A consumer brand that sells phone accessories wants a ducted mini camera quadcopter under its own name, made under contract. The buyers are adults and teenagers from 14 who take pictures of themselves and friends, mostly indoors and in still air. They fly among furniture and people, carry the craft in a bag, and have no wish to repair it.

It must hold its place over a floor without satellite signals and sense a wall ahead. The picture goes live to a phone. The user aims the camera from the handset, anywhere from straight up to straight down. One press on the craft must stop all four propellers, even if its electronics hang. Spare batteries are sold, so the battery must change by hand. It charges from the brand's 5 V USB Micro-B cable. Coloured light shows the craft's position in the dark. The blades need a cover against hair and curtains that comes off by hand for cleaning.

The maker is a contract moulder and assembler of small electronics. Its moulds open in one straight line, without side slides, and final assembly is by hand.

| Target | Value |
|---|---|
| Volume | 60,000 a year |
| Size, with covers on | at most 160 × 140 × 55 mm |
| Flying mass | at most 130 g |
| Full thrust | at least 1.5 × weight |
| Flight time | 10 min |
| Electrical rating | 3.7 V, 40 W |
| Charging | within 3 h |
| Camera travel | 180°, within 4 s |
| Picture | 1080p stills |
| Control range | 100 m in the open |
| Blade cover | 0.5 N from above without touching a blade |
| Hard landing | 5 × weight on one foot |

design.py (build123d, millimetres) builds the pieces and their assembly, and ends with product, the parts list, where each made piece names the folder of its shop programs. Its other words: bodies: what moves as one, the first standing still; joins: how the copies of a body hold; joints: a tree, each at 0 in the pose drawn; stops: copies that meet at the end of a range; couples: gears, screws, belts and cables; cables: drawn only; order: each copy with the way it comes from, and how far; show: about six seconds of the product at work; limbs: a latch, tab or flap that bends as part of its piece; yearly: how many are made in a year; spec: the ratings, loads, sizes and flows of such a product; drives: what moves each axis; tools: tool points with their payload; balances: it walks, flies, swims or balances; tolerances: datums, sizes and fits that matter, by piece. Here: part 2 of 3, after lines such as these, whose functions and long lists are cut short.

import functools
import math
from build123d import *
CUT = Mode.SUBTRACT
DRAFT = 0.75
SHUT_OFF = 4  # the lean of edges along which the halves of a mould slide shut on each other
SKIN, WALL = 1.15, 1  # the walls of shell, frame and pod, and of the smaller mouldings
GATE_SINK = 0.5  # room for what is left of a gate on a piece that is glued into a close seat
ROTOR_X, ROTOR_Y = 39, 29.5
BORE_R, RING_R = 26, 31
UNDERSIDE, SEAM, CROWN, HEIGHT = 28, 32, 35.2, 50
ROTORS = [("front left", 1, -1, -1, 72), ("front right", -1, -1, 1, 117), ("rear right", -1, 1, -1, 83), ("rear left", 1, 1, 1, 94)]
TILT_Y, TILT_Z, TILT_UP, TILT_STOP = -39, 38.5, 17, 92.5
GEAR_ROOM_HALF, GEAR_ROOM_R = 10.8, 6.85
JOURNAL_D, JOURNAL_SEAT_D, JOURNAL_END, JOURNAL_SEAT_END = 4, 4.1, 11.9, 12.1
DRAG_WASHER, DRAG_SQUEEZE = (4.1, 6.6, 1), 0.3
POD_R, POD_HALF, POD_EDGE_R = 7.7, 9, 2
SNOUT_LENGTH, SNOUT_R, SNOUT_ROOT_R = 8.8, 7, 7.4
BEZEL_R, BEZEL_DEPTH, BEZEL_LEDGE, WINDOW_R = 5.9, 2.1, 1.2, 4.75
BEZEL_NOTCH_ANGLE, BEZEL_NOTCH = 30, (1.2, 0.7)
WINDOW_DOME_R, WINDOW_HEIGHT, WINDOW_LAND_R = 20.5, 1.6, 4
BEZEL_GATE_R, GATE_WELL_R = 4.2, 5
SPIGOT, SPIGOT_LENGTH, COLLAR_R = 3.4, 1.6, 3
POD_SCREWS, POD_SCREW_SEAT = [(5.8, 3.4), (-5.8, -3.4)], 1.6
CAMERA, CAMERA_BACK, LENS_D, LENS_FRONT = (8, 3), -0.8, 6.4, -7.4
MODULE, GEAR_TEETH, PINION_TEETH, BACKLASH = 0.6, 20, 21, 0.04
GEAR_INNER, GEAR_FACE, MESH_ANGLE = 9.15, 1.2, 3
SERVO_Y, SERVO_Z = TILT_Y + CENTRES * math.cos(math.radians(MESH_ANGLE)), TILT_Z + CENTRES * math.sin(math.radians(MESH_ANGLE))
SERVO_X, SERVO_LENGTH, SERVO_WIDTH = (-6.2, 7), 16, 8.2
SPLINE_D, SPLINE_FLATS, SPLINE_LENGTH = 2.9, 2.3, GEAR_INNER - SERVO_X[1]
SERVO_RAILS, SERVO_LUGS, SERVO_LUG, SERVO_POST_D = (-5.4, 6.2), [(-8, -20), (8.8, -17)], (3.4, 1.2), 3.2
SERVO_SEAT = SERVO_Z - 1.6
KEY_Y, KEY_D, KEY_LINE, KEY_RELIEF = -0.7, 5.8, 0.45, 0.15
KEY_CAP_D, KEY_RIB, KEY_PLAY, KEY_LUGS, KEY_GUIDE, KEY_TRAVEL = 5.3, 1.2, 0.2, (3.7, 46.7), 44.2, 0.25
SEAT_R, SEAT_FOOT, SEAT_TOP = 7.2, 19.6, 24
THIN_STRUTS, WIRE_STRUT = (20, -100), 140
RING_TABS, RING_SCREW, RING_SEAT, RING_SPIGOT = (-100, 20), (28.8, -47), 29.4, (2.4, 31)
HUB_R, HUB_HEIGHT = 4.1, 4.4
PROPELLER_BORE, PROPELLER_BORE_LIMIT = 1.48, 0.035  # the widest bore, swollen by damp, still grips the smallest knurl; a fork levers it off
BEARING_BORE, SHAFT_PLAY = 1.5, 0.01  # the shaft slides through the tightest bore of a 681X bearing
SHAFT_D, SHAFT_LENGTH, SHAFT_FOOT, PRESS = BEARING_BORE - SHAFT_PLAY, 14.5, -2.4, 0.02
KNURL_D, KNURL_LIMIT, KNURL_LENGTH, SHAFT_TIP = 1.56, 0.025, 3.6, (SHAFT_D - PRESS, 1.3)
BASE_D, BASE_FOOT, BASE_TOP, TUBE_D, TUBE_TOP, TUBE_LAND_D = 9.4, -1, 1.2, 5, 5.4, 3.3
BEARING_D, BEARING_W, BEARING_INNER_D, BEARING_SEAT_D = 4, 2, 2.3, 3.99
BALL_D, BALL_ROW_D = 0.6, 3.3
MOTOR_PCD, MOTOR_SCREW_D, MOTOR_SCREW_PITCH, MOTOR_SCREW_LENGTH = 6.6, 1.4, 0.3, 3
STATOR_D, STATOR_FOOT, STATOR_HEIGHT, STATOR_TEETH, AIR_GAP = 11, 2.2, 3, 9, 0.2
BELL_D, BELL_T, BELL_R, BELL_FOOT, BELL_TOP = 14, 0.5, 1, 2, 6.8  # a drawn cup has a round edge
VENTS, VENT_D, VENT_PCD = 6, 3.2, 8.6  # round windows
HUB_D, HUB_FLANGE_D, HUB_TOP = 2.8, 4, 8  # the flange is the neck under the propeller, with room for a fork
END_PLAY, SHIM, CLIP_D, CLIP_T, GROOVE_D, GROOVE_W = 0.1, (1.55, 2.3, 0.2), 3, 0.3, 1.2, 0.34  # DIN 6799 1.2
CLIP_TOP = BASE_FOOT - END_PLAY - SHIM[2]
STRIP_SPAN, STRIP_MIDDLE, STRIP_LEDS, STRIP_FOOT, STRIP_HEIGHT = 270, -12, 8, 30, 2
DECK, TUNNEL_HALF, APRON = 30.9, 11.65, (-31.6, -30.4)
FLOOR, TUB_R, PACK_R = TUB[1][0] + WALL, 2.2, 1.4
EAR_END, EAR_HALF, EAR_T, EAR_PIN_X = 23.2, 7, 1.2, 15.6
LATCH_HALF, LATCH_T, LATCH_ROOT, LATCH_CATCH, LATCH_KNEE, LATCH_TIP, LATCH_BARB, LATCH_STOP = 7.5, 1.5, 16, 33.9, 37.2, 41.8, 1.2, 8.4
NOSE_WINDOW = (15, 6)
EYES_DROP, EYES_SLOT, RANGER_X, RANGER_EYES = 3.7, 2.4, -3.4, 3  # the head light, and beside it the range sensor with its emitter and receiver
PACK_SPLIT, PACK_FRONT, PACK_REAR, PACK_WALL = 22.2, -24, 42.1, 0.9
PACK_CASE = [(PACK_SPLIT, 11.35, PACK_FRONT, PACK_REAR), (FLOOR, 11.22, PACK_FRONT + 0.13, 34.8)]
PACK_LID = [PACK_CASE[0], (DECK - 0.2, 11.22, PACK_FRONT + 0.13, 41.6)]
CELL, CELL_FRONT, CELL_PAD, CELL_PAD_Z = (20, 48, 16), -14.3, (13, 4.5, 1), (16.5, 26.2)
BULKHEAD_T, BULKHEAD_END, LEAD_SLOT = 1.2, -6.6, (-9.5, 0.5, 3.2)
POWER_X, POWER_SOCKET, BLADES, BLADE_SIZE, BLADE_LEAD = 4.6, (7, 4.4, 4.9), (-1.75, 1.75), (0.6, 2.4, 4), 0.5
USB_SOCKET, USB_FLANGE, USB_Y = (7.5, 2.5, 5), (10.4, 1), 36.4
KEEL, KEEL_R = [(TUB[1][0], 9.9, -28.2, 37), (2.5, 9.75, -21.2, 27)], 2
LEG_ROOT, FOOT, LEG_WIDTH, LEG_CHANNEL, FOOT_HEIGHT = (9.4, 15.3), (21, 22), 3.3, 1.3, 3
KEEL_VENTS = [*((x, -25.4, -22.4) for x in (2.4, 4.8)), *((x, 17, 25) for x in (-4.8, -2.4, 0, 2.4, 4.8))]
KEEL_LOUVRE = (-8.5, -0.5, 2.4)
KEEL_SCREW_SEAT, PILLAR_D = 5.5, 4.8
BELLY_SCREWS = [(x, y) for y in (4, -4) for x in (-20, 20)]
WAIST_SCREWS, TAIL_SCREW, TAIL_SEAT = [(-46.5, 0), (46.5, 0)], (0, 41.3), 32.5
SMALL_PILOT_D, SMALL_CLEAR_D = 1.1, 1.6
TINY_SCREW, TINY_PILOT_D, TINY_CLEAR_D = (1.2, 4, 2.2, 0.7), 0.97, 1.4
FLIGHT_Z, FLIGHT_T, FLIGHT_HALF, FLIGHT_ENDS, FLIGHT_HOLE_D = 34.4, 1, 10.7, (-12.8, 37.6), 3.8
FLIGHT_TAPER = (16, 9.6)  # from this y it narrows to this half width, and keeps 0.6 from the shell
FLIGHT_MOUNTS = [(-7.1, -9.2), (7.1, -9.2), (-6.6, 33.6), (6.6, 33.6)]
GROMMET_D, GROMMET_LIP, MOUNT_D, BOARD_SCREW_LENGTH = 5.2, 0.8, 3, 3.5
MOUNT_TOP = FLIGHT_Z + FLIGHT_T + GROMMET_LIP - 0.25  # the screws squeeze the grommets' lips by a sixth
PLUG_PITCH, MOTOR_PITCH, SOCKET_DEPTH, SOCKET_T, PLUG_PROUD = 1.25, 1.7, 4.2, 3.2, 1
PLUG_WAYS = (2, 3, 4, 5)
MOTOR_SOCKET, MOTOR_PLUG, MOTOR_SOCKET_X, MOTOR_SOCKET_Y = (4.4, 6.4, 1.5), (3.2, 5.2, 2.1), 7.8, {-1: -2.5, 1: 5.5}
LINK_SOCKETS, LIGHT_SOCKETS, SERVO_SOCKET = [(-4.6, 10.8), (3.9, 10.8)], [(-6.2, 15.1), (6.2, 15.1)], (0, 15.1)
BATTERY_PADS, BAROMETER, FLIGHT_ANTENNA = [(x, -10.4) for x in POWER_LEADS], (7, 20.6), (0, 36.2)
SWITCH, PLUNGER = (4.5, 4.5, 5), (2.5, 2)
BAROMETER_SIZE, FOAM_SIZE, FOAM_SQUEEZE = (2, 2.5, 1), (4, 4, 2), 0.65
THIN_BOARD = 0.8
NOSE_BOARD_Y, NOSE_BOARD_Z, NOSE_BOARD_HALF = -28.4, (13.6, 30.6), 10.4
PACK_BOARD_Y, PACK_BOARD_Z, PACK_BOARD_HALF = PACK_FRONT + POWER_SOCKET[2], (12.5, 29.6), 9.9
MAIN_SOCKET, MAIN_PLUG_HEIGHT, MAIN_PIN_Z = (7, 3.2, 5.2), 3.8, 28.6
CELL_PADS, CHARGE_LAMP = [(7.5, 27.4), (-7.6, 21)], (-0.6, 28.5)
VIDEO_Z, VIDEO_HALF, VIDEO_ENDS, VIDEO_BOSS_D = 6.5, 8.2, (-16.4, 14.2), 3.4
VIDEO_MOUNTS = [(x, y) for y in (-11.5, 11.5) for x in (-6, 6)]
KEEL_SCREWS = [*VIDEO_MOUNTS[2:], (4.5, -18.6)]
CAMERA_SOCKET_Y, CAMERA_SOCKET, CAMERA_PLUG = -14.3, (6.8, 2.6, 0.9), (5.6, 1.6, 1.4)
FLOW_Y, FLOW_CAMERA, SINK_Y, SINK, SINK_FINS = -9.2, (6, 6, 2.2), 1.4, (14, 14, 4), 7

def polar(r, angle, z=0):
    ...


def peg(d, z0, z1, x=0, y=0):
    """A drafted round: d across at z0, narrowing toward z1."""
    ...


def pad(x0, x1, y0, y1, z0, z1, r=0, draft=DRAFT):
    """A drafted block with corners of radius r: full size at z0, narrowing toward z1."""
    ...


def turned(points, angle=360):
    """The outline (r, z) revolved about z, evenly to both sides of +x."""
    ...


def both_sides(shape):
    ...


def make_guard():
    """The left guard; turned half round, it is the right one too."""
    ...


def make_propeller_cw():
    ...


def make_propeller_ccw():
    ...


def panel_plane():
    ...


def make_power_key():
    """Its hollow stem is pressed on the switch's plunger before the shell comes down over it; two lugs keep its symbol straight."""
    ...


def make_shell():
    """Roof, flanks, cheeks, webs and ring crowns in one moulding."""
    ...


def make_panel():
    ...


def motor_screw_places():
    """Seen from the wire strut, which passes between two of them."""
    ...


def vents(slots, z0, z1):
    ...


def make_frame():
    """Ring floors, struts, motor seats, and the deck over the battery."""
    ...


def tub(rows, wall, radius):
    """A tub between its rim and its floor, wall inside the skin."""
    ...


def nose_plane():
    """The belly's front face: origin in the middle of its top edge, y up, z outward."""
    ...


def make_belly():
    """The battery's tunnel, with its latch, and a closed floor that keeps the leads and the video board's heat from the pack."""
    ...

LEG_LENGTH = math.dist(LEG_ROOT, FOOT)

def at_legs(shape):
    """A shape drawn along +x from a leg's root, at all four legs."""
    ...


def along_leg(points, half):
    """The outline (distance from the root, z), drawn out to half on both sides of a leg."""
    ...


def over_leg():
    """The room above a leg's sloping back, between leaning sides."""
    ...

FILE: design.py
def leg_channel():
    """A leg's hollow, open upward and into the keel; the Wi-Fi aerial lies in one."""
    rim, floor = KEEL[0][0], KEEL[1][0] + WALL
    below = along_leg([(-3, -1), (-3, floor + 0.02), (0.5, floor + 0.02), (LEG_LENGTH - 1.4, WALL + 0.1), (LEG_LENGTH + 3, WALL + 0.1), (LEG_LENGTH + 3, -1)], LEG_WIDTH)
    return pad(-2.4, LEG_LENGTH + LEG_CHANNEL / 2, -LEG_CHANNEL / 2, LEG_CHANNEL / 2, rim + 0.1, 0, 0.45) - below


def make_keel():
    """The vented cover of the video board, on four splayed legs; its tail is the stop under the latch."""
    rim, bottom = KEEL[0][0], KEEL[1][0]
    floor, half, inside = bottom + WALL, LEG_WIDTH / 2, tub(KEEL, 0.4, KEEL_R)
    with BuildPart() as leg:
        add(pad(-3, LEG_LENGTH + half, -half, half, rim, 0, half - 0.15))
        add(along_leg([(-4, -1), (-4, bottom + 0.02), (0.5, bottom + 0.02), (LEG_LENGTH - 1.4, 0), (LEG_LENGTH - 1.4, -1)], LEG_WIDTH), mode=CUT)
        add(over_leg(), mode=CUT)
    with BuildPart() as keel:
        add(tub(KEEL, 0, KEEL_R))
        add(at_legs(leg.part))
        add(pad(-2.5, 2.5, KEEL[0][2], KEEL[0][2] + 1.2, rim, rim - 0.6))  # the land of the gate
        add(tub(KEEL, WALL, KEEL_R), mode=CUT)
        add(at_legs(leg_channel()), mode=CUT)
        # Pillars for its screws, the rear ones tied to the walls; they clamp the video board too
        add([peg(PILLAR_D + 0.1, floor - 0.5, VIDEO_Z, *p) & inside for p in KEEL_SCREWS])
        x, y = KEEL_SCREWS[1]
        add(both_sides(pad(x, KEEL[1][1], y - 1.6, y + 1.6, floor - 0.5, VIDEO_Z - 0.3) & inside))
        add([peg(PILLAR_D - 1.8, bottom - 0.5, KEEL_SCREW_SEAT, *p) for p in KEEL_SCREWS], mode=CUT)
        add([peg(SMALL_CLEAR_D + 0.03, KEEL_SCREW_SEAT - 0.5, VIDEO_Z + 0.5, *p) for p in KEEL_SCREWS], mode=CUT)
        # The flow camera's eye, the heat sink's window, and vents
        gap = SINK[0] / 2 + 0.3
        add([peg(4.4, bottom - 1, floor + 1, 0, FLOW_Y), pad(-gap, gap, SINK_Y - gap, SINK_Y + gap, bottom - 0.5, floor + 0.2, 0.5), *vents(KEEL_VENTS, bottom - 1, rim - 2)], mode=CUT)
        add(keel_notches(), mode=CUT)
    return keel.part


def keel_notches():
    """Notches in the keel's rim: one a side for the rotors' wash, and one whose floor stops the latch."""
    rim, half, (front, rear, depth) = KEEL[0][0], KEEL[0][1] + 0.7, KEEL_LOUVRE
    return [pad(-half, half, front, rear, rim + 0.5, rim - depth, draft=SHUT_OFF),
            pad(-LATCH_HALF - 0.55, LATCH_HALF + 0.55, KEEL[1][3], KEEL[0][3] + 1, rim + 0.5, LATCH_STOP, draft=SHUT_OFF)]


def make_sensor_window():
    """A dark pane with a slot for the head light and the range sensor, so that it throws none of their light back."""
    width, height = NOSE_WINDOW
    with BuildPart() as window:
        with BuildSketch():
            Polygon((0.1 - width / 2, -0.2), (0.44 - width / 2, -height), (width / 2 - 0.44, -height), (width / 2 - 0.1, -0.2), align=None)
            emitter = RANGER_X - RANGER_EYES / 2
            with Locations((emitter / 2, -EYES_DROP)):
                SlotCenterToCenter(-emitter, EYES_SLOT, mode=CUT)
        extrude(amount=-SKIN)
    return window.part


def pack_openings(way):
    """Half of the openings for the power socket in front and the USB socket behind, upward or downward from the split."""
    return [pad(x - width / 2 - 0.1, x + width / 2 + 0.1, *ends, PACK_SPLIT - way, PACK_SPLIT + way * (height / 2 + 0.02))
            for x, ends, (width, height, _) in ((POWER_X, (PACK_FRONT - 1, PACK_FRONT + 2), POWER_SOCKET), (0, (USB_Y - 0.05, PACK_REAR + 1), USB_SOCKET))]


def pack_half(rows):
    """Half of the battery's case, with its slots for the board, its bulkhead and its share of the two openings."""
    floor, wall = rows[1][0], CELL_FRONT - CELL_PAD[2] - BULKHEAD_T
    way = math.copysign(1, floor - PACK_SPLIT)
    with BuildPart() as half:
        add(tub(rows, 0, PACK_R))
        add(tub(rows, PACK_WALL, PACK_R), mode=CUT)
        add(both_sides(pad(PACK_BOARD_HALF - 0.7, 10.8, PACK_BOARD_Y - 1.2, PACK_BOARD_Y - 0.06, floor - way * 0.6, floor - way * 3.6)))
        # Ribs behind the USB socket and in front of its flange take the push and pull of its plug
        add(both_sides(pad(1.8, 2.8, USB_Y - 1.2, PACK_REAR, floor - way * 0.6, PACK_SPLIT + way * 0.1) & tub(rows, 0.4, PACK_R)))
        add(both_sides(pad(4, 5.1, USB_Y + USB_FLANGE[1], PACK_REAR, floor - way * 0.6, PACK_SPLIT + way * 0.1) & tub(rows, 0.4, PACK_R)))
        add(pack_openings(way), mode=CUT)
        add(both_sides(pad(PACK_BOARD_HALF - 0.7, 10.8, PACK_BOARD_Y + THIN_BOARD + 0.06, wall + 0.5, floor - way * 0.6, floor - way * 3.6)))
        # The bulkhead keeps the cell from the board's solder joints; it is slotted for the cell's leads, and the thin leads pass the upper one's end
        add(pad(BULKHEAD_END if way > 0 else -10.8, 10.8, wall, wall + BULKHEAD_T, floor - way * 0.6, PACK_SPLIT + way * 0.1))
        add(pad(*LEAD_SLOT[:2], wall - 0.5, wall + BULKHEAD_T + 0.5, PACK_SPLIT - way, PACK_SPLIT + way * LEAD_SLOT[2] / 2), mode=CUT)
    return half.part


def make_battery_case():
    """The lower half, with the barb for the belly's latch."""
    with BuildPart() as case:
        add(pack_half(PACK_CASE))
        with BuildSketch(Plane.YZ):
            Polygon((LATCH_CATCH - 3, FLOOR + 0.2), (LATCH_CATCH - 3, FLOOR), (LATCH_CATCH - 0.5, FLOOR - LATCH_BARB), (LATCH_CATCH, FLOOR - LATCH_BARB), (LATCH_CATCH, FLOOR + 0.2), align=None)
        extrude(amount=2, both=True)
        # Tabs that locate the lid
        add(both_sides(pad(9.3, 10.8, USB_Y - 1.3, USB_Y + 1.7, PACK_SPLIT, PACK_SPLIT - 9) & tub(PACK_CASE, 0.4, PACK_R)))
        add(both_sides(pad(9.4, 10.4, USB_Y - 1.2, USB_Y + 1.6, PACK_SPLIT - 0.5, PACK_SPLIT + 1.5)))
        add(pad(-7, -3, PACK_FRONT + 0.6, PACK_FRONT + 2.1, FLOOR + 0.6, PACK_SPLIT))
        add(pad(-6.8, -3.2, PACK_FRONT + PACK_WALL + 0.05, PACK_FRONT + 1.95, PACK_SPLIT - 0.5, PACK_SPLIT + 1.5))
    return case.part


def make_battery_lid():
    """The upper half, with a hole over the charge lamp and ribs for the fingers at its tail."""
    with BuildPart() as lid:
        add(pack_half(PACK_LID))
        add(peg(1.6, DECK, DECK - 2, CHARGE_LAMP[0], PACK_BOARD_Y - 1.2), mode=CUT)
        for x in (-9, -6.6, 6.6, 9):
            add(pad(x - 0.6, x + 0.6, PACK_REAR - 0.6, PACK_REAR + 0.4, PACK_SPLIT, PACK_SPLIT + 5.5))
    return lid.part


def make_cell():
    with BuildPart() as cell:
        Box(*CELL, align=(Align.CENTER, Align.MIN, Align.MIN))
        fillet(cell.edges().filter_by(Axis.Y), 2)
    return cell.part


def make_cell_pad():
    return block(*CELL_PAD)


def pod_half(way, wall=0):
    """Half of the camera drum, wall inside the skin: way -1 is the front, 1 the rear."""
    with BuildPart() as half:
        Cylinder(POD_R - wall, 2 * POD_HALF + 2, rotation=(0, 90, 0))
        add(pad(wall - POD_HALF, POD_HALF - wall, -POD_R - 2, POD_R + 2, 0, -way * (POD_R + 1)).rotate(Axis.X, 90), mode=Mode.INTERSECT)
        fillet([e for e in half.edges() if abs((e @ 0.5).Y) > 1 and abs((e @ 0.5).X) > 1], POD_EDGE_R - wall)
    return half.part


def lengthwise(shape):
    """A shape drawn along z, laid along +y; its y becomes -z."""
    return shape.rotate(Axis.X, -90)


def pod_openings(way):
    """Notches for the square spigots; the lens bore in the front half, the screw holes and the lead's slot in the rear one."""
    notches = both_sides(pad(POD_HALF - SPIGOT_LENGTH - 0.1, POD_HALF + 1, -SPIGOT / 2, SPIGOT / 2, 0, way * SPIGOT / 2))
    if way < 0:
        return [lengthwise(s) for s in (*notches, peg(LENS_D + 0.15, BEZEL_DEPTH + GATE_SINK + SKIN + 0.2 - SNOUT_LENGTH, -SNOUT_LENGTH))]
    return [lengthwise(s) for s in (*notches, pad(-POD_HALF - 1, 3.2 - POD_HALF, -1.1, 1.1, 0, 5.4, draft=SHUT_OFF), *(peg(SMALL_CLEAR_D, -1, 3, x, -z) for x, z in POD_SCREWS))]


def make_pod_front():
    with BuildPart() as pod:
        add(pod_half(-1))
        snout = Solid.make_cone(SNOUT_ROOT_R, SNOUT_R, SNOUT_LENGTH - 0.5, Plane.XZ.offset(0.5))
        add(snout)
        root = [e for e in pod.edges() if e.geom_type == GeomType.BSPLINE and SNOUT_R < math.hypot((e @ 0.3).X, (e @ 0.3).Z) < SNOUT_ROOT_R
                and abs(math.hypot((e @ 0.3).X, (e @ 0.3).Z) - SNOUT_ROOT_R - ((e @ 0.3).Y + 0.5) * (SNOUT_ROOT_R - SNOUT_R) / (SNOUT_LENGTH - 0.5)) < 0.01]
        fillet(root, 0.8)
        fillet(pod.edges().sort_by(Axis.Y)[0], 0.5)
        add(pod_half(-1, SKIN), mode=CUT)
        # Wall behind the bezel, with the bore for the lens
        seat = BEZEL_DEPTH - SNOUT_LENGTH
        back = seat + GATE_SINK + SKIN
        add(lengthwise(turned([(0, 0), (SNOUT_ROOT_R - 1.1, 0), (SNOUT_ROOT_R - 1.3, back), (0, back)])), mode=CUT)
        add(lengthwise(peg(2 * SNOUT_R - 0.6, seat, back)))
        # Ledges for the camera, screw bosses, locating tongues and the notches of the spigots
        flat, ledge, inside = CAMERA[0] / 2, CAMERA_BACK - CAMERA[1], POD_R - SKIN
        with BuildSketch(Plane.YZ):
            Polygon((back - 0.5, LENS_D / 2 + 0.25), (ledge, LENS_D / 2 + 0.28), (ledge, flat + 0.01), (-1.2, flat + 0.05), (-0.4, flat + 0.7), (1, flat + 1.4), (1, inside - 0.35),
                    (0, inside - 0.05), (0, inside + 0.3), (back - 0.5, SNOUT_R - 0.5), align=None)
            mirror(about=Plane.XZ)
        extrude(amount=0.65, both=True, taper=DRAFT)
        for x, z in POD_SCREWS:
            add(lengthwise(peg(3.4, -8, 0, x, -z)) & pod_half(-1, 0.4))
            add(lengthwise(peg(SMALL_PILOT_D + 0.03, 0, -4, x, -z)), mode=CUT)
        add(lengthwise(peg(2 * BEZEL_R + 0.34, -SNOUT_LENGTH - 0.5, seat)), mode=CUT)
        # A round well takes what is left of the bezel's gate, however the bezel is turned
        add(lengthwise(peg(2 * GATE_WELL_R, seat - 0.1, seat + GATE_SINK)), mode=CUT)
        # Notch in the rim beside the bezel
        width, depth = BEZEL_NOTCH
        add(lengthwise(pad(BEZEL_R - 0.5, SNOUT_R - 0.3, -width / 2, width / 2, -SNOUT_LENGTH - 0.5, depth - SNOUT_LENGTH).rotate(Axis.Z, -BEZEL_NOTCH_ANGLE)), mode=CUT)
        add(pod_openings(-1), mode=CUT)
    return pod.part


def make_pod_rear():
    with BuildPart() as pod:
        add(pod_half(1))
        add(pod_half(1, SKIN), mode=CUT)
        # Sunk screws, a rib that presses on the camera's pad, and notches for the spigots and the camera's lead
        for x, z in POD_SCREWS:
            add(lengthwise(peg(5.3, 8, 0, x, -z)) & pod_half(1, 0.4))
            add(lengthwise(peg(3, 9, POD_SCREW_SEAT, x, -z)), mode=CUT)
        add(lengthwise(pad(-0.7, 0.7, -3, 3, POD_R - 0.8, CAMERA_BACK + FOAM_SIZE[2] - FOAM_SQUEEZE)))
        add(pod_openings(1), mode=CUT)
    return pod.part


def make_bezel():
    """The black ring round the window; z is the line of sight."""
    with BuildPart() as bezel:
        add(turned([(LENS_D / 2 + 0.1, 0), (BEZEL_R, 0), (BEZEL_R - 0.03, BEZEL_DEPTH), (BEZEL_R - 0.35, BEZEL_DEPTH + 0.25), (WINDOW_R + 0.3, BEZEL_DEPTH + 0.25),
                    (WINDOW_R + 0.05, BEZEL_DEPTH), (WINDOW_R + 0.03, BEZEL_LEDGE), (LENS_D / 2 + 0.5, BEZEL_LEDGE), (LENS_D / 2 + 0.1, BEZEL_LEDGE - 0.2)]))
    return bezel.part


def make_lens_window():
    """A dome without optical power: its hollow face is as much tighter than its outer one as this thickness of acrylic (index 1.49) asks."""
    hollow_r, top = WINDOW_DOME_R - WALL * (1 - 1 / 1.49), WINDOW_HEIGHT - WALL
    sag = lambda radius, r: radius - math.sqrt(radius ** 2 - r ** 2)
    rim, edge = (WINDOW_R - 0.02, WINDOW_HEIGHT - sag(WINDOW_DOME_R, WINDOW_R - 0.02)), (WINDOW_LAND_R - 0.1, top - sag(hollow_r, WINDOW_LAND_R - 0.1))
    with BuildPart() as window:
        with BuildSketch(Plane.XZ):
            with BuildLine():
                Line((0, top), (0, WINDOW_HEIGHT))
                TangentArc((0, WINDOW_HEIGHT), rim, tangent=(1, 0))
                Polyline(rim, (WINDOW_R, 0), (WINDOW_LAND_R, 0), edge)
                TangentArc((0, top), edge, tangent=(1, 0))
            make_face()
        revolve()
        # Flat for the gate, at the bottom; the clear glue fills it
        add(pad(-WINDOW_R, WINDOW_R, -WINDOW_R - 1, GATE_SINK - WINDOW_R, WINDOW_HEIGHT, -0.1), mode=CUT)
    return window.part


def make_camera():
    side, depth = CAMERA
    with BuildPart() as camera:
        with Locations((0, CAMERA_BACK, 0)):
            Box(side, depth, side, align=(Align.CENTER, Align.MAX, Align.CENTER))
        add(lengthwise(turned([(0, CAMERA_BACK - 1), (LENS_D / 2, CAMERA_BACK - 1), (LENS_D / 2, LENS_FRONT), (2.5, LENS_FRONT), (2.3, LENS_FRONT + 0.3), (1.7, LENS_FRONT + 0.3),
                               (1.2, LENS_FRONT + 0.8), (0, LENS_FRONT + 0.5)])))
    return camera.part


def involute(teeth):
    """A spur gear's outline with 20 degree flanks; one tooth stands on +x."""
    pitch = MODULE * teeth / 2
    base, tip, root = pitch * math.cos(math.radians(20)), pitch + MODULE, pitch - 1.25 * MODULE
    roll = lambda r: math.tan(a := math.acos(min(base / r, 1))) - a
    half = lambda r: math.degrees((math.pi * MODULE / 2 - BACKLASH) / (2 * pitch) + roll(pitch) - roll(r))
    radii, edges = (root, pitch, tip), []
    for k in range(teeth):
        at, after = 360 * k / teeth, 360 * (k + 1) / teeth
        edges += [Edge.make_three_point_arc(*[polar(r, at - half(r)) for r in radii]), Edge.make_line(polar(tip, at - half(tip)), polar(tip, at + half(tip))),
                  Edge.make_three_point_arc(*[polar(r, at + half(r)) for r in radii[::-1]]), Edge.make_line(polar(root, at + half(root)), polar(root, after - half(root)))]
    return Face(Wire(edges))


def trunnion(gap):
    """A journal, a collar that ends gap short of the cheek, and the square spigot that the pod's halves grip; z runs outward from the pod's end."""
    end, shoulder = JOURNAL_END - POD_HALF, GEAR_ROOM_HALF - gap - POD_HALF
    with BuildPart() as pin:
        add(turned([(0, 0), (COLLAR_R, 0), (COLLAR_R, shoulder), (JOURNAL_D / 2, shoulder), (JOURNAL_D / 2, end - 0.3), (JOURNAL_D / 2 - 0.3, end), (0, end)]))
        Box(SPIGOT, SPIGOT, SPIGOT_LENGTH, align=(Align.CENTER, Align.CENTER, Align.MAX))
        chamfer(pin.edges().group_by(Axis.Z)[0], 0.3)
        add(peg(1.6, end + 1, -SPIGOT_LENGTH - 1), mode=CUT)
    return pin.part


def make_pod_pivot():
    return trunnion(DRAG_WASHER[2] - DRAG_SQUEEZE)


def make_drag_washer():
    """Squeezed between the idle trunnion and its cheek, it drags with about 1.5 mN m, so that the pod can't rattle in the gears' play."""
    return ring(*DRAG_WASHER[:2], 0, DRAG_WASHER[2])


def make_tilt_gear():
    with BuildPart() as gear:
        extrude(Pos(0, 0, GEAR_INNER - POD_HALF) * involute(GEAR_TEETH), GEAR_FACE, dir=(0, 0, 1))
        Cylinder(2, 10, mode=CUT)
        add(trunnion(0.2))
    return gear.part


def servo_spline(more=0):
    with BuildPart() as spline:
        Cylinder(SPLINE_D / 2 + more, SPLINE_LENGTH, align=(Align.CENTER, Align.CENTER, Align.MIN))
        Box(SPLINE_FLATS + 2 * more, 10, 10, mode=Mode.INTERSECT)
    return spline.part


def make_pinion():
    """The flats of the servo's shaft drive it, and a screw draws it onto the shaft's end; z runs outward from the servo's face."""
    with BuildPart() as pinion:
        extrude(Pos(0, 0, SPLINE_LENGTH) * involute(PINION_TEETH), GEAR_FACE, dir=(0, 0, 1))
        add(peg(SPLINE_D + 2.4, SPLINE_LENGTH, 0.2))
        add(servo_spline(0.02), mode=CUT)
        add(peg(TINY_CLEAR_D + 0.03, 0, SPLINE_LENGTH + GEAR_FACE + 1), mode=CUT)
    return pinion.part


def make_servo():
    """The case, with a mounting lug on each side; its output is on +x."""
    width, thick = SERVO_LUG
    with BuildPart() as case:
        with Locations((SERVO_X[0], -SERVO_WIDTH / 2, 0)):
            Box(SERVO_X[1] - SERVO_X[0], SERVO_LENGTH, SERVO_WIDTH, align=(Align.MIN, Align.MIN, Align.CENTER))
        fillet(case.edges().filter_by(Axis.X), 0.5)
        with BuildSketch(Plane.XY.offset(SERVO_SEAT - SERVO_Z)):
            for x, y in SERVO_LUGS:
                SlotCenterPoint((x / 2, y - SERVO_Y), (x, y - SERVO_Y), width)
                with Locations((x, y - SERVO_Y)):
                    Circle(SMALL_CLEAR_D / 2, mode=CUT)
        extrude(amount=thick)
        add(Solid.make_cylinder(SPLINE_D / 2 + 0.03, 4, Plane.YZ.offset(SERVO_X[1] - 4)), mode=CUT)
    return case.part


def make_servo_shaft():
    with BuildPart() as shaft:
        Cylinder(SPLINE_D / 2, 3.97, align=(Align.CENTER, Align.CENTER, Align.MAX))
        add(servo_spline())
        add(peg(TINY_PILOT_D, SPLINE_LENGTH, SPLINE_LENGTH - TINY_SCREW[1]), mode=CUT)
    return shaft.part


def base_outline():
    """The motor base's section (r, z): flange, bearing tube and the two seats."""
    seat, land = BEARING_SEAT_D / 2, TUBE_LAND_D / 2
    return [(seat + 0.15, BASE_FOOT), (BASE_D / 2 - 0.3, BASE_FOOT), (BASE_D / 2, BASE_FOOT + 0.3), (BASE_D / 2, BASE_TOP), (TUBE_D / 2, BASE_TOP), (TUBE_D / 2, TUBE_TOP - 0.15),
            (TUBE_D / 2 - 0.15, TUBE_TOP), (seat + 0.1, TUBE_TOP), (seat, TUBE_TOP - 0.1), (seat, TUBE_TOP - BEARING_W), (land, TUBE_TOP - BEARING_W), (land, BASE_FOOT + BEARING_W),
            (seat, BASE_FOOT + BEARING_W), (seat, BASE_FOOT + 0.15)]


def make_motor_base():
    with BuildPart() as base:
        add(turned(base_outline()))
        with Locations(*[p + Vector(0, 0, BASE_TOP) for p in motor_screw_places()]):
            Cylinder(MOTOR_SCREW_D / 2, BASE_TOP - BASE_FOOT, align=(Align.CENTER, Align.CENTER, Align.MAX), mode=CUT)
    return base.part


def ring(bore, outer, z0, z1):
    return turned([(bore / 2, z0), (outer / 2, z0), (outer / 2, z1), (bore / 2, z1)])


def ball_row(play):
    """The room of a bearing's balls (r, z), from above to below, with so much play all round."""
    inside, outside = BEARING_INNER_D / 2 + play, BALL_ROW_D / 2 + play
    top, foot = (BEARING_W + BALL_D) / 2 + play, (BEARING_W - BALL_D) / 2 - play
    return [(inside, BEARING_W), (inside, top), (outside, top), (outside, foot), (inside, foot), (inside, 0)]


def make_bearing_outer():
    return turned([(BEARING_D / 2, 0), (BEARING_D / 2, BEARING_W), *ball_row(0.02)])


def make_bearing_inner():
    return turned([(BEARING_BORE / 2, 0), (BEARING_BORE / 2, BEARING_W), *ball_row(0)])


def make_stator():
    """The laminated core: nine teeth with their shoes, on an insulating hub."""
    with BuildPart() as core:
        with BuildSketch(Plane.XY.offset(STATOR_FOOT)):
            Circle(STATOR_D / 2)
            Circle(STATOR_D / 2 - 0.4, mode=CUT)
            with PolarLocations(STATOR_D / 2, STATOR_TEETH, 180 / STATOR_TEETH):
                Rectangle(2, 0.9, mode=CUT)
            with PolarLocations(4, STATOR_TEETH):
                Rectangle(2.5, 0.9)
        extrude(amount=STATOR_HEIGHT)
        add(ring(TUBE_D + 0.03, TUBE_D + 1.2, BASE_TOP, STATOR_FOOT + STATOR_HEIGHT))
    return core.part

def make_winding():
    """Nine coils, linked round the hub."""
    inner, outer, middle = TUBE_D / 2 + 0.65, STATOR_D / 2 - 0.55, STATOR_FOOT + STATOR_HEIGHT / 2
    with BuildPart() as coil:
        with BuildSketch(Plane((inner, 0, middle), x_dir=(0, 1, 0), z_dir=(1, 0, 0))):
            RectangleRounded(2.1, STATOR_HEIGHT + 1.4, 0.9)
            Rectangle(0.9, STATOR_HEIGHT, mode=CUT)
        extrude(amount=outer - inner)
    with BuildPart() as winding:
        with PolarLocations(0, STATOR_TEETH):
            add(coil.part)
        add(ring(2 * inner + 0.1, 2 * inner + 0.9, middle + STATOR_HEIGHT / 2 + 0.1, middle + STATOR_HEIGHT / 2 + 0.55))
    return winding.part


def make_magnet_ring():
    return ring(STATOR_D + 2 * AIR_GAP, BELL_D - 2 * BELL_T - 0.04, STATOR_FOOT - 0.1, BELL_TOP - BELL_R)


def cup(inset, foot):
    """The bell's shape, inset inside its skin, from the height foot up."""
    with BuildPart() as shape:
        with Locations((0, 0, foot)):
            Cylinder(BELL_D / 2 - inset, BELL_TOP - inset - foot, align=(Align.CENTER, Align.CENTER, Align.MIN))
        fillet(shape.edges().sort_by(Axis.Z)[-1], BELL_R - inset)
    return shape.part


def make_bell():
    with BuildPart() as bell:
        add(cup(0, BELL_FOOT))
        add(cup(BELL_T, 0), mode=CUT)
        with Locations((0, 0, BELL_TOP)):
            Hole(HUB_D / 2)
            with PolarLocations(VENT_PCD / 2, VENTS):
                Hole(VENT_D / 2)
    return bell.part


def hub_outline():
    """The bell's hub (r, z): its flange is soldered on the bell, and its nose bears on the inner ring."""
    bore, spigot = (SHAFT_D - PRESS) / 2, HUB_D / 2 - 0.015
    return [(bore, TUBE_TOP), (spigot - 0.3, TUBE_TOP), (spigot, TUBE_TOP + 0.3), (spigot, BELL_TOP), (HUB_FLANGE_D / 2, BELL_TOP), (HUB_FLANGE_D / 2, HUB_TOP), (bore, HUB_TOP)]


def make_bell_hub():
    with BuildPart() as hub:
        add(turned(hub_outline()))
    return hub.part


SHAFT_GROOVE = (CLIP_TOP - GROOVE_W - SHAFT_FOOT, CLIP_TOP - SHAFT_FOOT)


def shaft_outline(stock=0):
    """The shaft (r, z) without its groove, with so much left on its shank for grinding; its tip leads into the bearings, and the propeller's end has a straight knurl."""
    tip, shank, knurl, step = SHAFT_TIP[0] / 2, SHAFT_D / 2 + stock, KNURL_D / 2, SHAFT_LENGTH - KNURL_LENGTH
    return [(0, 0), (tip - 0.15, 0), (tip, 0.15), (tip, SHAFT_TIP[1]), (shank, SHAFT_TIP[1] + 0.1), *([(shank, step), (knurl, step)] if knurl > shank + 1e-6 else []),
            (knurl, SHAFT_LENGTH - 0.2), (knurl - 0.2, SHAFT_LENGTH), (0, SHAFT_LENGTH)]


def make_shaft():
    with BuildPart() as shaft:
        add(turned(shaft_outline()))
        add(ring(GROOVE_D, SHAFT_D + 1, *SHAFT_GROOVE), mode=CUT)
    return shaft.part


def make_shim():
    return ring(*SHIM[:2], 0, SHIM[2])


def make_shaft_clip():
    """DIN 6799 1.2; its mouth is toward +x."""
    with BuildPart() as clip:
        with BuildSketch():
            Circle(CLIP_D / 2)
            Circle(GROOVE_D / 2, mode=CUT)
            Polygon((0, -0.4), (CLIP_D / 2, -0.8), (CLIP_D / 2, 0.8), (0, 0.4), align=None, mode=CUT)
        extrude(amount=-CLIP_T)
    return clip.part


def make_light_strip():
    r = BORE_R + SKIN
    with BuildPart() as strip:
        add(turned([(r, 0), (r + 0.25, 0), (r + 0.25, STRIP_HEIGHT), (r, STRIP_HEIGHT)], STRIP_SPAN))
        with Locations((0, 0, STRIP_HEIGHT / 2)), PolarLocations(r + 0.45, STRIP_LEDS, 10 - STRIP_SPAN / 2, STRIP_SPAN - 20, endpoint=True):
            Box(0.6, 1.6, 0.8)
    return strip.part


def board_outline(half, ends, taper=None):
    """The corners of a board, anticlockwise; taper: the y from which it narrows, and its half width at the far end."""
    side = [(half, ends[0]), *([(half, taper[0]), (taper[1], ends[1])] if taper else [(half, ends[1])])]
    return [*side, *((-x, y) for x, y in side[::-1])]


def board(outline, thickness, corner, holes=(), d=0):
    with BuildPart() as plate:
        with BuildSketch() as plan:
            Polygon(*outline, align=None)
            fillet(plan.vertices(), corner)
            for place in holes:
                with Locations(place):
                    Circle(d / 2, mode=CUT)
        extrude(amount=thickness)
    return plate.part


FLIGHT_BOARD = (board_outline(FLIGHT_HALF, FLIGHT_ENDS, FLIGHT_TAPER), FLIGHT_T, 3, FLIGHT_MOUNTS, FLIGHT_HOLE_D)
VIDEO_BOARD = (board_outline(VIDEO_HALF, VIDEO_ENDS), THIN_BOARD, 2, VIDEO_MOUNTS, SMALL_CLEAR_D)
NOSE_BOARD = (board_outline(NOSE_BOARD_HALF, NOSE_BOARD_Z), THIN_BOARD, 0.6)
PACK_BOARD = (board_outline(PACK_BOARD_HALF, PACK_BOARD_Z), THIN_BOARD, 0.6)


def make_flight_board():
    return board(*FLIGHT_BOARD)


def make_video_board():
    return board(*VIDEO_BOARD)


def make_nose_board():
    return board(*NOSE_BOARD)


def make_battery_board():
    return board(*PACK_BOARD)


def make_grommet():
    lip, top = GROMMET_LIP, FLIGHT_T + GROMMET_LIP
    outer, waist = GROMMET_D / 2, FLIGHT_HOLE_D / 2
    return turned([(MOUNT_D / 2, -lip), (outer, -lip), (outer, 0), (waist, 0), (waist, FLIGHT_T), (outer, FLIGHT_T), (outer - 0.4, top), (MOUNT_D / 2, top)])


def block(x, y, z):
    with BuildPart() as part:
        Box(x, y, z, align=(Align.CENTER, Align.CENTER, Align.MIN))
    return part.part


def make_plug(ways, less=0):
    """A keyed crimp housing, as it sits in its socket."""
    width, thick = (ways - 1) * PLUG_PITCH + 1.8, SOCKET_T - 1.4
    with BuildPart() as plug:
        with BuildSketch(Plane.XY.offset(1)):
            Rectangle(width - less, thick - less)
            with Locations((0, thick / 2)):
                Rectangle(1, 0.6)
        extrude(amount=SOCKET_DEPTH - 1 + PLUG_PROUD)
    return plug.part


def make_socket(ways):
    with BuildPart() as socket:
        add(block((ways - 1) * PLUG_PITCH + 3, SOCKET_T, SOCKET_DEPTH))
        add(make_plug(ways, 2 * PRESS), mode=CUT)
    return socket.part


def make_low_plug(size, less=0):
    """A keyed plug that is pressed straight down into a low socket; its leads leave sideways, over the socket's rim."""
    with BuildPart() as plug:
        with BuildSketch(Plane.XY.offset(0.3)):
            Rectangle(size[0] - less, size[1] - less)
            with Locations((-size[0] / 2, 0)):
                Rectangle(0.6, 1)
        extrude(amount=size[2])
    return plug.part


def make_low_socket(size, plug):
    with BuildPart() as socket:
        add(block(*size))
        add(make_low_plug(plug, 2 * PRESS), mode=CUT)
    return socket.part


def make_main_plug(less=0):
    """Two pins of unlike size under a block, which stands on its socket at z = 0; the leads leave it aft."""
    with BuildPart() as plug:
        add(block(*MAIN_SOCKET[:2], MAIN_PLUG_HEIGHT))
        for x, d in zip(BLADES, (2, 1.6)):
            with Locations((x, 0, 0)):
                Cylinder((d - less) / 2, MAIN_SOCKET[2] - 1.6, align=(Align.CENTER, Align.CENTER, Align.MAX))
    return plug.part


def make_main_socket():
    with BuildPart() as socket:
        Box(*MAIN_SOCKET, align=(Align.CENTER, Align.CENTER, Align.MAX))
        add(make_main_plug(2 * PRESS), mode=CUT)
    return socket.part


def make_power_plug():
    """Two pointed blades in a block; z runs from the nose board toward the battery."""
    length = PACK_FRONT - NOSE_BOARD_Y - THIN_BOARD - 0.3
    with BuildPart() as plug:
        add(block(*POWER_SOCKET[:2], length))
        with Locations(*[(x, 0, length) for x in BLADES]):
            add(block(*BLADE_SIZE))
        chamfer(plug.edges().group_by(Axis.Z)[-1], 0.2)
    return plug.part


def make_power_socket():
    with BuildPart() as socket:
        add(block(*POWER_SOCKET))
        with Locations(*[(x, 0, POWER_SOCKET[2] - BLADE_SIZE[2] - 0.2) for x in BLADES]):
            add(block(BLADE_SIZE[0], BLADE_SIZE[1] + 0.6, 5), mode=CUT)
        chamfer([e for mouth in socket.faces().sort_by(Axis.Z)[-1].inner_wires() for e in mouth.edges()], BLADE_LEAD)
    return socket.part


def make_usb_socket():
    """USB Micro-B, with a mounting flange: the mouth is 6.9 x 1.85."""
    with BuildPart() as socket:
        add(block(*USB_SOCKET))
        add(block(USB_FLANGE[0], USB_SOCKET[1], USB_FLANGE[1]))
        with BuildSketch(Plane.XY.offset(USB_SOCKET[2])):
            Polygon((-3.45, 0.925), (-3.45, -0.2), (-2.7, -0.925), (2.7, -0.925), (3.45, -0.2), (3.45, 0.925), align=None)
            with Locations((0, 0.3)):
                Rectangle(5, 0.6, mode=CUT)
        extrude(amount=-3.5, mode=CUT)
    return socket.part


def make_switch():
    """Its plunger's flange stops under the cover and, after its travel, on the floor."""
    cover = SWITCH[2] - PLUNGER[1]
    with BuildPart() as switch:
        add(block(*SWITCH[:2], cover))
        add(Pos(0, 0, SWITCH[2]) * make_plunger(0.03, KEY_TRAVEL), mode=CUT)
    return switch.part


def make_plunger(play=0, travel=0):
    r, neck = PLUNGER[0] / 2 + play, -PLUNGER[1] - 0.4
    return turned([(0, 0), (r, 0), (r, neck), (r + 0.3, neck), (r + 0.3, neck - 1 - travel), (0, neck - 1 - travel)])


def make_foam_pad():
    return block(*FOAM_SIZE)


def make_flow_camera():
    with BuildPart() as camera:
        add(block(*FLOW_CAMERA))
        Cylinder(1.9, VIDEO_Z - KEEL[1][0] - 0.4, align=(Align.CENTER, Align.CENTER, Align.MIN))
    return camera.part


def make_heat_sink():
    """A stick-on sink on insulating tape; z runs down from the board."""
    width, length, height = SINK
    with BuildPart() as sink:
        add(block(width, length, 1))
        with GridLocations((width - 0.8) / (SINK_FINS - 1), 1, SINK_FINS, 1):
            add(block(0.8, length, height))
    return sink.part


def make_screw(d, length, head_d, head_h, point=0):
    """A cross-recessed pan head; point is the length of a tapping screw's tip."""
    with BuildPart() as screw:
        add(turned([(0, -length), (0.15 if point else d / 2 - 0.15, -length), (d / 2, (point or 0.15) - length), (d / 2, 0), (head_d / 2, 0), (head_d / 2, head_h / 2), (0.35 * head_d, head_h), (0, head_h)]))
        with BuildSketch(Plane.XY.offset(head_h)):
            Rectangle(d, 0.35)
            Rectangle(0.35, d)
        extrude(amount=-0.6 * head_h, mode=CUT)
    return screw.part


def tapping(d, length):
    return make_screw(d, length, round(1.9 * d, 1), 0.83 * d, 0.8 * d)


# Places of the copies
HOME = Location()
ROTOR_AT = [Pos(side * ROTOR_X, end * ROTOR_Y, SEAT_TOP) for _, side, end, _, _ in ROTORS]
mirrored = lambda angle, side, end: math.degrees(math.atan2(-end * polar(1, angle).Y, side * polar(1, angle).X))
STATOR_AT = [at * Rot(0, 0, mirrored(WIRE_STRUT, side, end)) for at, (_, side, end, _, _) in zip(ROTOR_AT, ROTORS)]
BELL_AT = [at * Rot(0, 0, rotor[4]) for at, rotor in zip(ROTOR_AT, ROTORS)]
STRIP_AT = [at * Location((0, 0, STRIP_FOOT - SEAT_TOP), (0, 0, mirrored(STRIP_MIDDLE, side, end))) for at, (_, side, end, _, _) in zip(ROTOR_AT, ROTORS)]
RING_SCREW_AT = [at * Pos(polar(RING_SCREW[0], mirrored(RING_SCREW[1], side, end), RING_SEAT - SEAT_TOP)) for at, (_, side, end, _, _) in zip(ROTOR_AT, ROTORS)]
BEARINGS = (BASE_FOOT, TUBE_TOP - BEARING_W)
POD_AT = Location((0, TILT_Y, TILT_Z), (-TILT_UP, 0, 0))
LOOKING, AFT, FLIP = Rot(90, 0, 0), Rot(-90, 0, 0), Rot(180, 0, 0)
# The gears' own x points aft, and a tooth of the gear meets a gap of the pinion
OUTBOARD = Location(Plane.YZ)
PINION_TURN = MESH_ANGLE + 180 + 180 / PINION_TEETH + (MESH_ANGLE + TILT_UP) * GEAR_TEETH / PINION_TEETH
SERVO_SHAFT_AT = Location((SERVO_X[1], SERVO_Y, SERVO_Z), (PINION_TURN, 0, 0)) * OUTBOARD
FLIGHT_TOP = FLIGHT_Z + FLIGHT_T
MOTOR_SOCKET_AT = [Location((side * MOTOR_SOCKET_X, MOTOR_SOCKET_Y[end], FLIGHT_TOP), (0, 0, 90 - 90 * side)) for _, side, end, _, _ in ROTORS]
MAIN_SOCKET_AT = Pos(0, NOSE_BOARD_Y + THIN_BOARD + MAIN_SOCKET[1] / 2, NOSE_BOARD_Z[1])
UNDER_VIDEO = lambda y: Pos(0, y, VIDEO_Z) * FLIP
ON_FLIGHT = lambda place: Pos(*place, FLIGHT_TOP)

if __name__ == "__main__":
    guard, cw, ccw = make_guard(), make_propeller_cw(), make_propeller_ccw()
    base, stator, winding, bell, magnets = make_motor_base(), make_stator(), make_winding(), make_bell(), make_magnet_ring()
    hub, shaft, shim, clip, outer, inner = make_bell_hub(), make_shaft(), make_shim(), make_shaft_clip(), make_bearing_outer(), make_bearing_inner()
    strip, grommet, cell_pad = make_light_strip(), make_grommet(), make_cell_pad()
    sockets, plugs = {n: make_socket(n) for n in PLUG_WAYS}, {n: make_plug(n) for n in PLUG_WAYS}
    motor_socket, motor_plug, foam = make_low_socket(MOTOR_SOCKET, MOTOR_PLUG), make_low_plug(MOTOR_PLUG), make_foam_pad()
    motor_screw, board_screw = make_screw(MOTOR_SCREW_D, MOTOR_SCREW_LENGTH, 2.5, 0.8), make_screw(1.4, BOARD_SCREW_LENGTH, 4.2, 1, 0.7)
    belly_screw, shell_screw, small_screw, tiny_screw = tapping(1.7, 6), tapping(1.7, 5), tapping(1.4, 5), make_screw(*TINY_SCREW, 0.6)
    video_screw = tapping(1.4, 4)
    assembly = Compound(children=[
        HOME * make_frame(),  # Frame-1
        HOME * make_shell(),  # Shell-1
        HOME * make_power_key(),  # Power key-1
        HOME * make_belly(),  # Belly-1
        HOME * make_keel(),  # Keel-1
        *[Rot(0, 0, angle) * guard for angle in (0, 180)],  # Guard
        Location(panel_plane()) * make_panel(),  # Panel-1
        Location(nose_plane()) * make_sensor_window(),  # Sensor window-1
        *[at * base for at in STATOR_AT],  # Motor base
        *[at * stator for at in STATOR_AT],  # Stator core
        *[at * winding for at in STATOR_AT],  # Stator winding
        *[at * Pos(0, 0, z) * outer for at in STATOR_AT for z in BEARINGS],  # Bearing outer ring
        *[at * Pos(0, 0, z) * inner for at in BELL_AT for z in BEARINGS],  # Bearing inner ring
        *[at * bell for at in BELL_AT],  # Bell
        *[at * hub for at in BELL_AT],  # Bell hub
        *[at * magnets for at in BELL_AT],  # Magnet ring
        *[at * Pos(0, 0, SHAFT_FOOT) * shaft for at in BELL_AT],  # Motor shaft
        *[at * Pos(0, 0, CLIP_TOP) * shim for at in BELL_AT],  # Shaft shim
        *[at * Pos(0, 0, CLIP_TOP) * clip for at in BELL_AT],  # Shaft clip
        *[at * Pos(0, 0, HUB_TOP) * cw for at in BELL_AT[0::2]],  # Propeller CW
        *[at * Pos(0, 0, HUB_TOP) * ccw for at in BELL_AT[1::2]],  # Propeller CCW
        *[at * Pos(p.X, p.Y, BASE_FOOT - SKIN) * FLIP * motor_screw for at in STATOR_AT for p in motor_screw_places()],  # Motor screw
        *[at * strip for at in STRIP_AT],  # Light strip
        POD_AT * make_pod_front(),  # Pod front-1
        POD_AT * make_pod_rear(),  # Pod rear-1
        POD_AT * make_camera(),  # Camera-1
        POD_AT * Pos(0, CAMERA_BACK, 0) * AFT * foam,  # Foam pad-1
        POD_AT * Pos(0, BEZEL_DEPTH - SNOUT_LENGTH, 0) * LOOKING * make_bezel(),  # Bezel-1
        POD_AT * Pos(0, BEZEL_DEPTH - SNOUT_LENGTH - BEZEL_LEDGE, 0) * LOOKING * make_lens_window(),  # Lens window-1
        POD_AT * Pos(POD_HALF, 0, 0) * OUTBOARD * make_tilt_gear(),  # Tilt gear-1
        POD_AT * Location((-POD_HALF, 0, 0), (0, -90, 0)) * make_pod_pivot(),  # Pod pivot-1
        POD_AT * Location((DRAG_WASHER[2] - DRAG_SQUEEZE - GEAR_ROOM_HALF, 0, 0), (0, -90, 0)) * make_drag_washer(),  # Drag washer-1
        *[POD_AT * Pos(x, POD_SCREW_SEAT, z) * AFT * small_screw for x, z in POD_SCREWS],  # Pod screw
        Pos(0, SERVO_Y, SERVO_Z) * make_servo(),  # Servo-1
        SERVO_SHAFT_AT * make_servo_shaft(),  # Servo shaft-1
        SERVO_SHAFT_AT * make_pinion(),  # Pinion-1
        SERVO_SHAFT_AT * Pos(0, 0, SPLINE_LENGTH + GEAR_FACE) * tiny_screw,  # Pinion screw-1
        *[Pos(x, y, SERVO_SEAT + SERVO_LUG[1]) * small_screw for x, y in SERVO_LUGS],  # Servo screw
        Pos(0, 0, FLIGHT_Z) * make_flight_board(),  # Flight board-1
        *[Pos(x, y, FLIGHT_Z) * grommet for x, y in FLIGHT_MOUNTS],  # Grommet
        *[Pos(x, y, MOUNT_TOP) * board_screw for x, y in FLIGHT_MOUNTS],  # Board screw
        ON_FLIGHT((0, KEY_Y)) * make_switch(),  # Power switch-1
        ON_FLIGHT((0, KEY_Y)) * Pos(0, 0, SWITCH[2]) * make_plunger(),  # Switch plunger-1
        ON_FLIGHT(BAROMETER) * block(*BAROMETER_SIZE),  # Barometer-1
        ON_FLIGHT(BAROMETER) * Pos(0, 0, BAROMETER_SIZE[2]) * foam,  # Foam pad-2
        *[at * motor_socket for at in MOTOR_SOCKET_AT],  # Motor socket
        *[at * motor_plug for at in MOTOR_SOCKET_AT],  # Motor plug
        ON_FLIGHT(SERVO_SOCKET) * sockets[3],  # Socket 3-way-1
        ON_FLIGHT(SERVO_SOCKET) * plugs[3],  # Plug 3-way-1
        ON_FLIGHT(LINK_SOCKETS[0]) * sockets[4],  # Socket 4-way-1
        ON_FLIGHT(LINK_SOCKETS[0]) * plugs[4],  # Plug 4-way-1
        ON_FLIGHT(LINK_SOCKETS[1]) * sockets[5],  # Socket 5-way-1
        ON_FLIGHT(LINK_SOCKETS[1]) * plugs[5],  # Plug 5-way-1
        *[ON_FLIGHT(p) * sockets[2] for p in LIGHT_SOCKETS],  # Socket 2-way
        *[ON_FLIGHT(p) * plugs[2] for p in LIGHT_SOCKETS],  # Plug 2-way
        Pos(0, 0, VIDEO_Z) * make_video_board(),  # Video board-1
        UNDER_VIDEO(FLOW_Y) * make_flow_camera(),  # Flow camera-1
        UNDER_VIDEO(SINK_Y) * make_heat_sink(),  # Heat sink-1
        UNDER_VIDEO(CAMERA_SOCKET_Y) * make_low_socket(CAMERA_SOCKET, CAMERA_PLUG),  # Camera socket-1
        UNDER_VIDEO(CAMERA_SOCKET_Y) * make_low_plug(CAMERA_PLUG),  # Camera plug-1
        *[Pos(x, y, VIDEO_Z) * FLIP * video_screw for x, y in VIDEO_MOUNTS[:2]],  # Video screw
        *[Pos(x, y, KEEL_SCREW_SEAT) * FLIP * small_screw for x, y in KEEL_SCREWS],  # Keel screw
        Pos(0, NOSE_BOARD_Y + THIN_BOARD, 0) * LOOKING * make_nose_board(),  # Nose board-1
        Pos(POWER_X, NOSE_BOARD_Y + THIN_BOARD, PACK_SPLIT) * AFT * make_power_plug(),  # Battery plug-1
        MAIN_SOCKET_AT * make_main_socket(),  # Main socket-1
        MAIN_SOCKET_AT * make_main_plug(),  # Main plug-1
        HOME * make_battery_case(),  # Battery case-1
        HOME * make_battery_lid(),  # Battery lid-1
        Pos(0, CELL_FRONT, FLOOR + PACK_WALL) * make_cell(),  # Cell-1
        *[Pos(0, CELL_FRONT, z) * LOOKING * cell_pad for z in CELL_PAD_Z],  # Cell pad
        Pos(0, PACK_BOARD_Y + THIN_BOARD, 0) * LOOKING * make_battery_board(),  # Battery board-1
        Pos(POWER_X, PACK_BOARD_Y, PACK_SPLIT) * LOOKING * make_power_socket(),  # Battery socket-1
        Pos(0, USB_Y, PACK_SPLIT) * AFT * make_usb_socket(),  # USB socket-1
        *[Pos(x, y, UNDERSIDE - EAR_T) * FLIP * belly_screw for x, y in BELLY_SCREWS],  # Belly screw
        *[Pos(p) * FLIP * shell_screw for p in (*((x, y, UNDERSIDE) for x, y in WAIST_SCREWS), (*TAIL_SCREW, TAIL_SEAT))],  # Shell screw
        *[at * FLIP * tiny_screw for at in RING_SCREW_AT],  # Ring screw
    ])


def copies(name, count=4, first=1):
    return [f"{name}-{k}" for k in range(first, first + count)]


def put(names, way=(0, 0, 1), travel=30):
    return {"put": [names] if isinstance(names, str) else list(names), "from": list(way), "travel": travel}


def place_of(at, *point):
    return [round(v, 2) for v in (at * Pos(*point)).position]


GREY, UP, DOWN, REAR, FRONT = "#d9d9d7 plastic", (0, 0, 1), (0, 0, -1), (0, 1, 0), (0, -1, 0)
POD_BACK = tuple(polar(1, -TILT_UP))[2:] + tuple(polar(1, -TILT_UP))[:2]
POD_AHEAD = tuple(-v for v in POD_BACK)
PROPELLERS = ["Propeller CW-1", "Propeller CCW-1", "Propeller CW-2", "Propeller CCW-2"]
STATOR_UNIT, BEARING_UNIT = "wound stator 1103, 9 slots, 13500 rpm/V, 0.16 ohm, 3.7 V, 3.5 A lasting and 5 A at most", "ball bearing 681XZZ 1.5x4x2"
SWITCH_UNIT = "push switch PTS647, 4.5 x 4.5 x 5, travel 0.25, 1.8 N, 12 V 50 mA"
SERVO_UNIT = "micro servo 2 g with side lugs, 16 x 8.2 x 13.2, 3.7 V, 180 degrees, 16 mN m, 200:1 gearbox and potentiometer"
made = lambda name, material, finish, **more: {name: {"folder": name.lower().replace(" ", "_"), "material": material, "finish": finish, **more}}
bought = lambda name, what, material, finish, grams, **more: {name: {"bought": what, "material": material, "finish": finish, "grams": grams, **more}}
thread = lambda male, d, pitch, a, b: {"male": male, "d": d, "pitch": pitch, "from": list(a), "to": list(b)}

pieces = {
    **made("Frame", "ABS", GREY), **made("Shell", "ABS", GREY), **made("Belly", "ABS", GREY), **made("Keel", "PA6", GREY), **made("Guard", "PA6", GREY),
    **made("Power key", "ABS", GREY), **made("Panel", "PC", "#4a4c4f plastic"), **made("Sensor window", "PC", "black plastic"),
    **made("Motor base", "aluminium 6061-T6", "black anodised aluminium"),
    **made("Bell", "steel DC01", "nickel"), **made("Bell hub", "brass C360", "brass"),
    **made("Motor shaft", "stainless steel 420", "steel"),
    **made("Propeller CW", "PA6", "black plastic"), **made("Propeller CCW", "PA6", "black plastic"),
    **made("Pod front", "ABS", GREY), **made("Pod rear", "ABS", GREY), **made("Bezel", "ABS", "black plastic"), **made("Lens window", "acrylic", "clear"),
    **made("Tilt gear", "acetal (POM)", GREY), **made("Pod pivot", "acetal (POM)", GREY), **made("Pinion", "PA6", "black plastic"),
    **made("Battery case", "ABS", GREY), **made("Battery lid", "ABS", GREY), **made("Foam pad", "foam", "black foam"), **made("Cell pad", "foam", "black foam"),
    **made("Flight board", "FR4", "green"), **made("Video board", "FR4", "green"), **made("Nose board", "FR4", "green"), **made("Battery board", "FR4", "green"),
    **bought("Stator core", STATOR_UNIT, "electrical steel M270-35A", "blackened steel", 0.8),
    **bought("Stator winding", STATOR_UNIT, "copper", "copper", 0.55),
    **bought("Bearing outer ring", BEARING_UNIT, "bearing steel 100Cr6", "steel", 0.08),
    **bought("Bearing inner ring", BEARING_UNIT, "bearing steel 100Cr6", "steel", 0.04),
    **bought("Shaft shim", "shim washer 1.55 x 2.3 x 0.2", "brass C260", "brass", 0.004),
    **bought("Shaft clip", "E-clip DIN 6799 1.2", "spring steel", "blackened steel", 0.01, flexible=True),
    **bought("Magnet ring", "bonded NdFeB magnet ring 13 x 11.4 x 3.7, 12 poles", "NdFeB", "blackened steel", 0.65),
    **bought("Motor screw", "pan head screw M1.4x3 with locking patch", "steel", "blackened steel", 0.05,
             threads=[thread(True, MOTOR_SCREW_D, MOTOR_SCREW_PITCH, (0, 0, 0), (0, 0, -MOTOR_SCREW_LENGTH))]),
    **bought("Light strip", "flexible LED strip 2 mm, 8 blue LEDs with resistors, 3.7 V 40 mA", "polyimide", "#3a5cff plastic", 0.15),
    **bought("Camera", "camera module 1080p with its own JPEG encoder, 8 x 8, with micro-coax lead, 2.8 V 0.2 W", "plastic", "#10202c plastic", 0.6),
    **bought("Camera socket", "keyed micro-coax socket, 16-way", "PA6", "black plastic", 0.03), **bought("Camera plug", "keyed micro-coax plug, 16-way", "PA6", "steel", 0.03),
    **bought("Heat sink", "self-adhesive heat sink 14 x 14 x 4", "aluminium 6063-T6", "black anodised aluminium", 1.2),
    **bought("Drag washer", "microcellular foam washer 4.1 x 6.6 x 1", "foam", "black foam", 0.01),
    **bought("Flow camera", "optical-flow camera module VGA, 6 x 6, 2.8 V", "plastic", "black plastic", 0.2),
    **bought("Servo", SERVO_UNIT, "plastic", "black plastic", 1.9), **bought("Servo shaft", SERVO_UNIT, "acetal (POM)", "white plastic", 0.1),
    **bought("Grommet", "damping grommet 3 x 3.8 x 1, silicone", "silicone", "#3f7fd0 rubber", 0.03),
    **bought("Board screw", "flange head tapping screw 1.4x3.5", "steel", "zinc steel", 0.1, threads=[thread(True, 1.4, -0.63, (0, 0, 0), (0, 0, -BOARD_SCREW_LENGTH))]),
    **bought("Power switch", SWITCH_UNIT, "plastic", "white plastic", 0.04), **bought("Switch plunger", SWITCH_UNIT, "plastic", "black plastic", 0.01),
    **bought("Barometer", "pressure sensor BMP280, 3.3 V", "steel", "steel", 0.01),
    **{k: v for n in PLUG_WAYS for kind in ("Socket", "Plug")
       for k, v in bought(f"{kind} {n}-way", f"keyed {kind.lower()} 1.25 mm, {n}-way, 1 A", "PA6", "white plastic", 0.03 * n).items()},
    **bought("Motor socket", "keyed low socket 1.7 mm, 3-way, 5 A", "PA6", "white plastic", 0.1),
    **bought("Motor plug", "keyed low plug 1.7 mm, 3-way, 5 A", "PA6", "white plastic", 0.08),
    **bought("Battery plug", "2-way blade plug 3.5 mm, 20 A", "PA6", "black plastic", 0.4),
    **bought("Battery socket", "2-way blade socket 3.5 mm, 20 A", "PA6", "black plastic", 0.4),
    **bought("Main plug", "keyed angled power plug 3.5 mm, 2-way, 20 A", "PA6", "black plastic", 0.35),
    **bought("Main socket", "keyed power socket 3.5 mm, 2-way, 20 A", "PA6", "black plastic", 0.35),
    **bought("USB socket", "USB Micro-B socket with flange and solder lugs, 5 V", "steel", "steel", 0.25),
    **bought("Cell", "lithium polymer pack of two cells 802048 in parallel, 3.7 V 1800 mAh 15C, with a 10k NTC thermistor between them", "aluminium laminate", "aluminium", 33),
    **{k: v for name in ("Ring screw", "Pinion screw") for k, v in bought(name, "low-head tapping screw 1.2x4", "steel", "zinc steel", 0.04,
                                                                          threads=[thread(True, TINY_SCREW[0], -0.4, (0, 0, 0), (0, 0, -TINY_SCREW[1]))]).items()},
    **{name: {"bought": "TAPPING 1.4x5"} for name in ("Pod screw", "Servo screw", "Keel screw")}, "Video screw": {"bought": "TAPPING 1.4x4"},
    "Belly screw": {"bought": "TAPPING 1.7x6"}, "Shell screw": {"bought": "TAPPING 1.7x5"},
}
pieces["Motor base"]["threads"] = [thread(False, MOTOR_SCREW_D, MOTOR_SCREW_PITCH, (p.X, p.Y, BASE_FOOT), (p.X, p.Y, BASE_TOP)) for p in motor_screw_places()]
held_to = lambda at, limit: {"features": [{"at": at, "size": [-limit, limit]}]}
tolerances = {"Motor shaft": held_to([KNURL_D / 2, 0, SHAFT_LENGTH - KNURL_LENGTH / 2], KNURL_LIMIT),
              **{name: held_to([PROPELLER_BORE / 2, 0, HUB_HEIGHT / 2], PROPELLER_BORE_LIMIT) for name in ("Propeller CW", "Propeller CCW")}}

bodies = {"airframe": ["Frame-1"],
          "pod": ["Pod front-1", "Pod rear-1", "Camera-1", "Foam pad-1", "Bezel-1", "Lens window-1", "Tilt gear-1", "Pod pivot-1", "Drag washer-1", *copies("Pod screw", 2)],
          "servo output": ["Servo shaft-1", "Pinion-1", "Pinion screw-1"], "key": ["Switch plunger-1", "Power key-1"],
          "pack": ["Battery case-1", "Battery lid-1", "Cell-1", *copies("Cell pad", 2), "Battery board-1", "Battery socket-1", "USB socket-1"]}
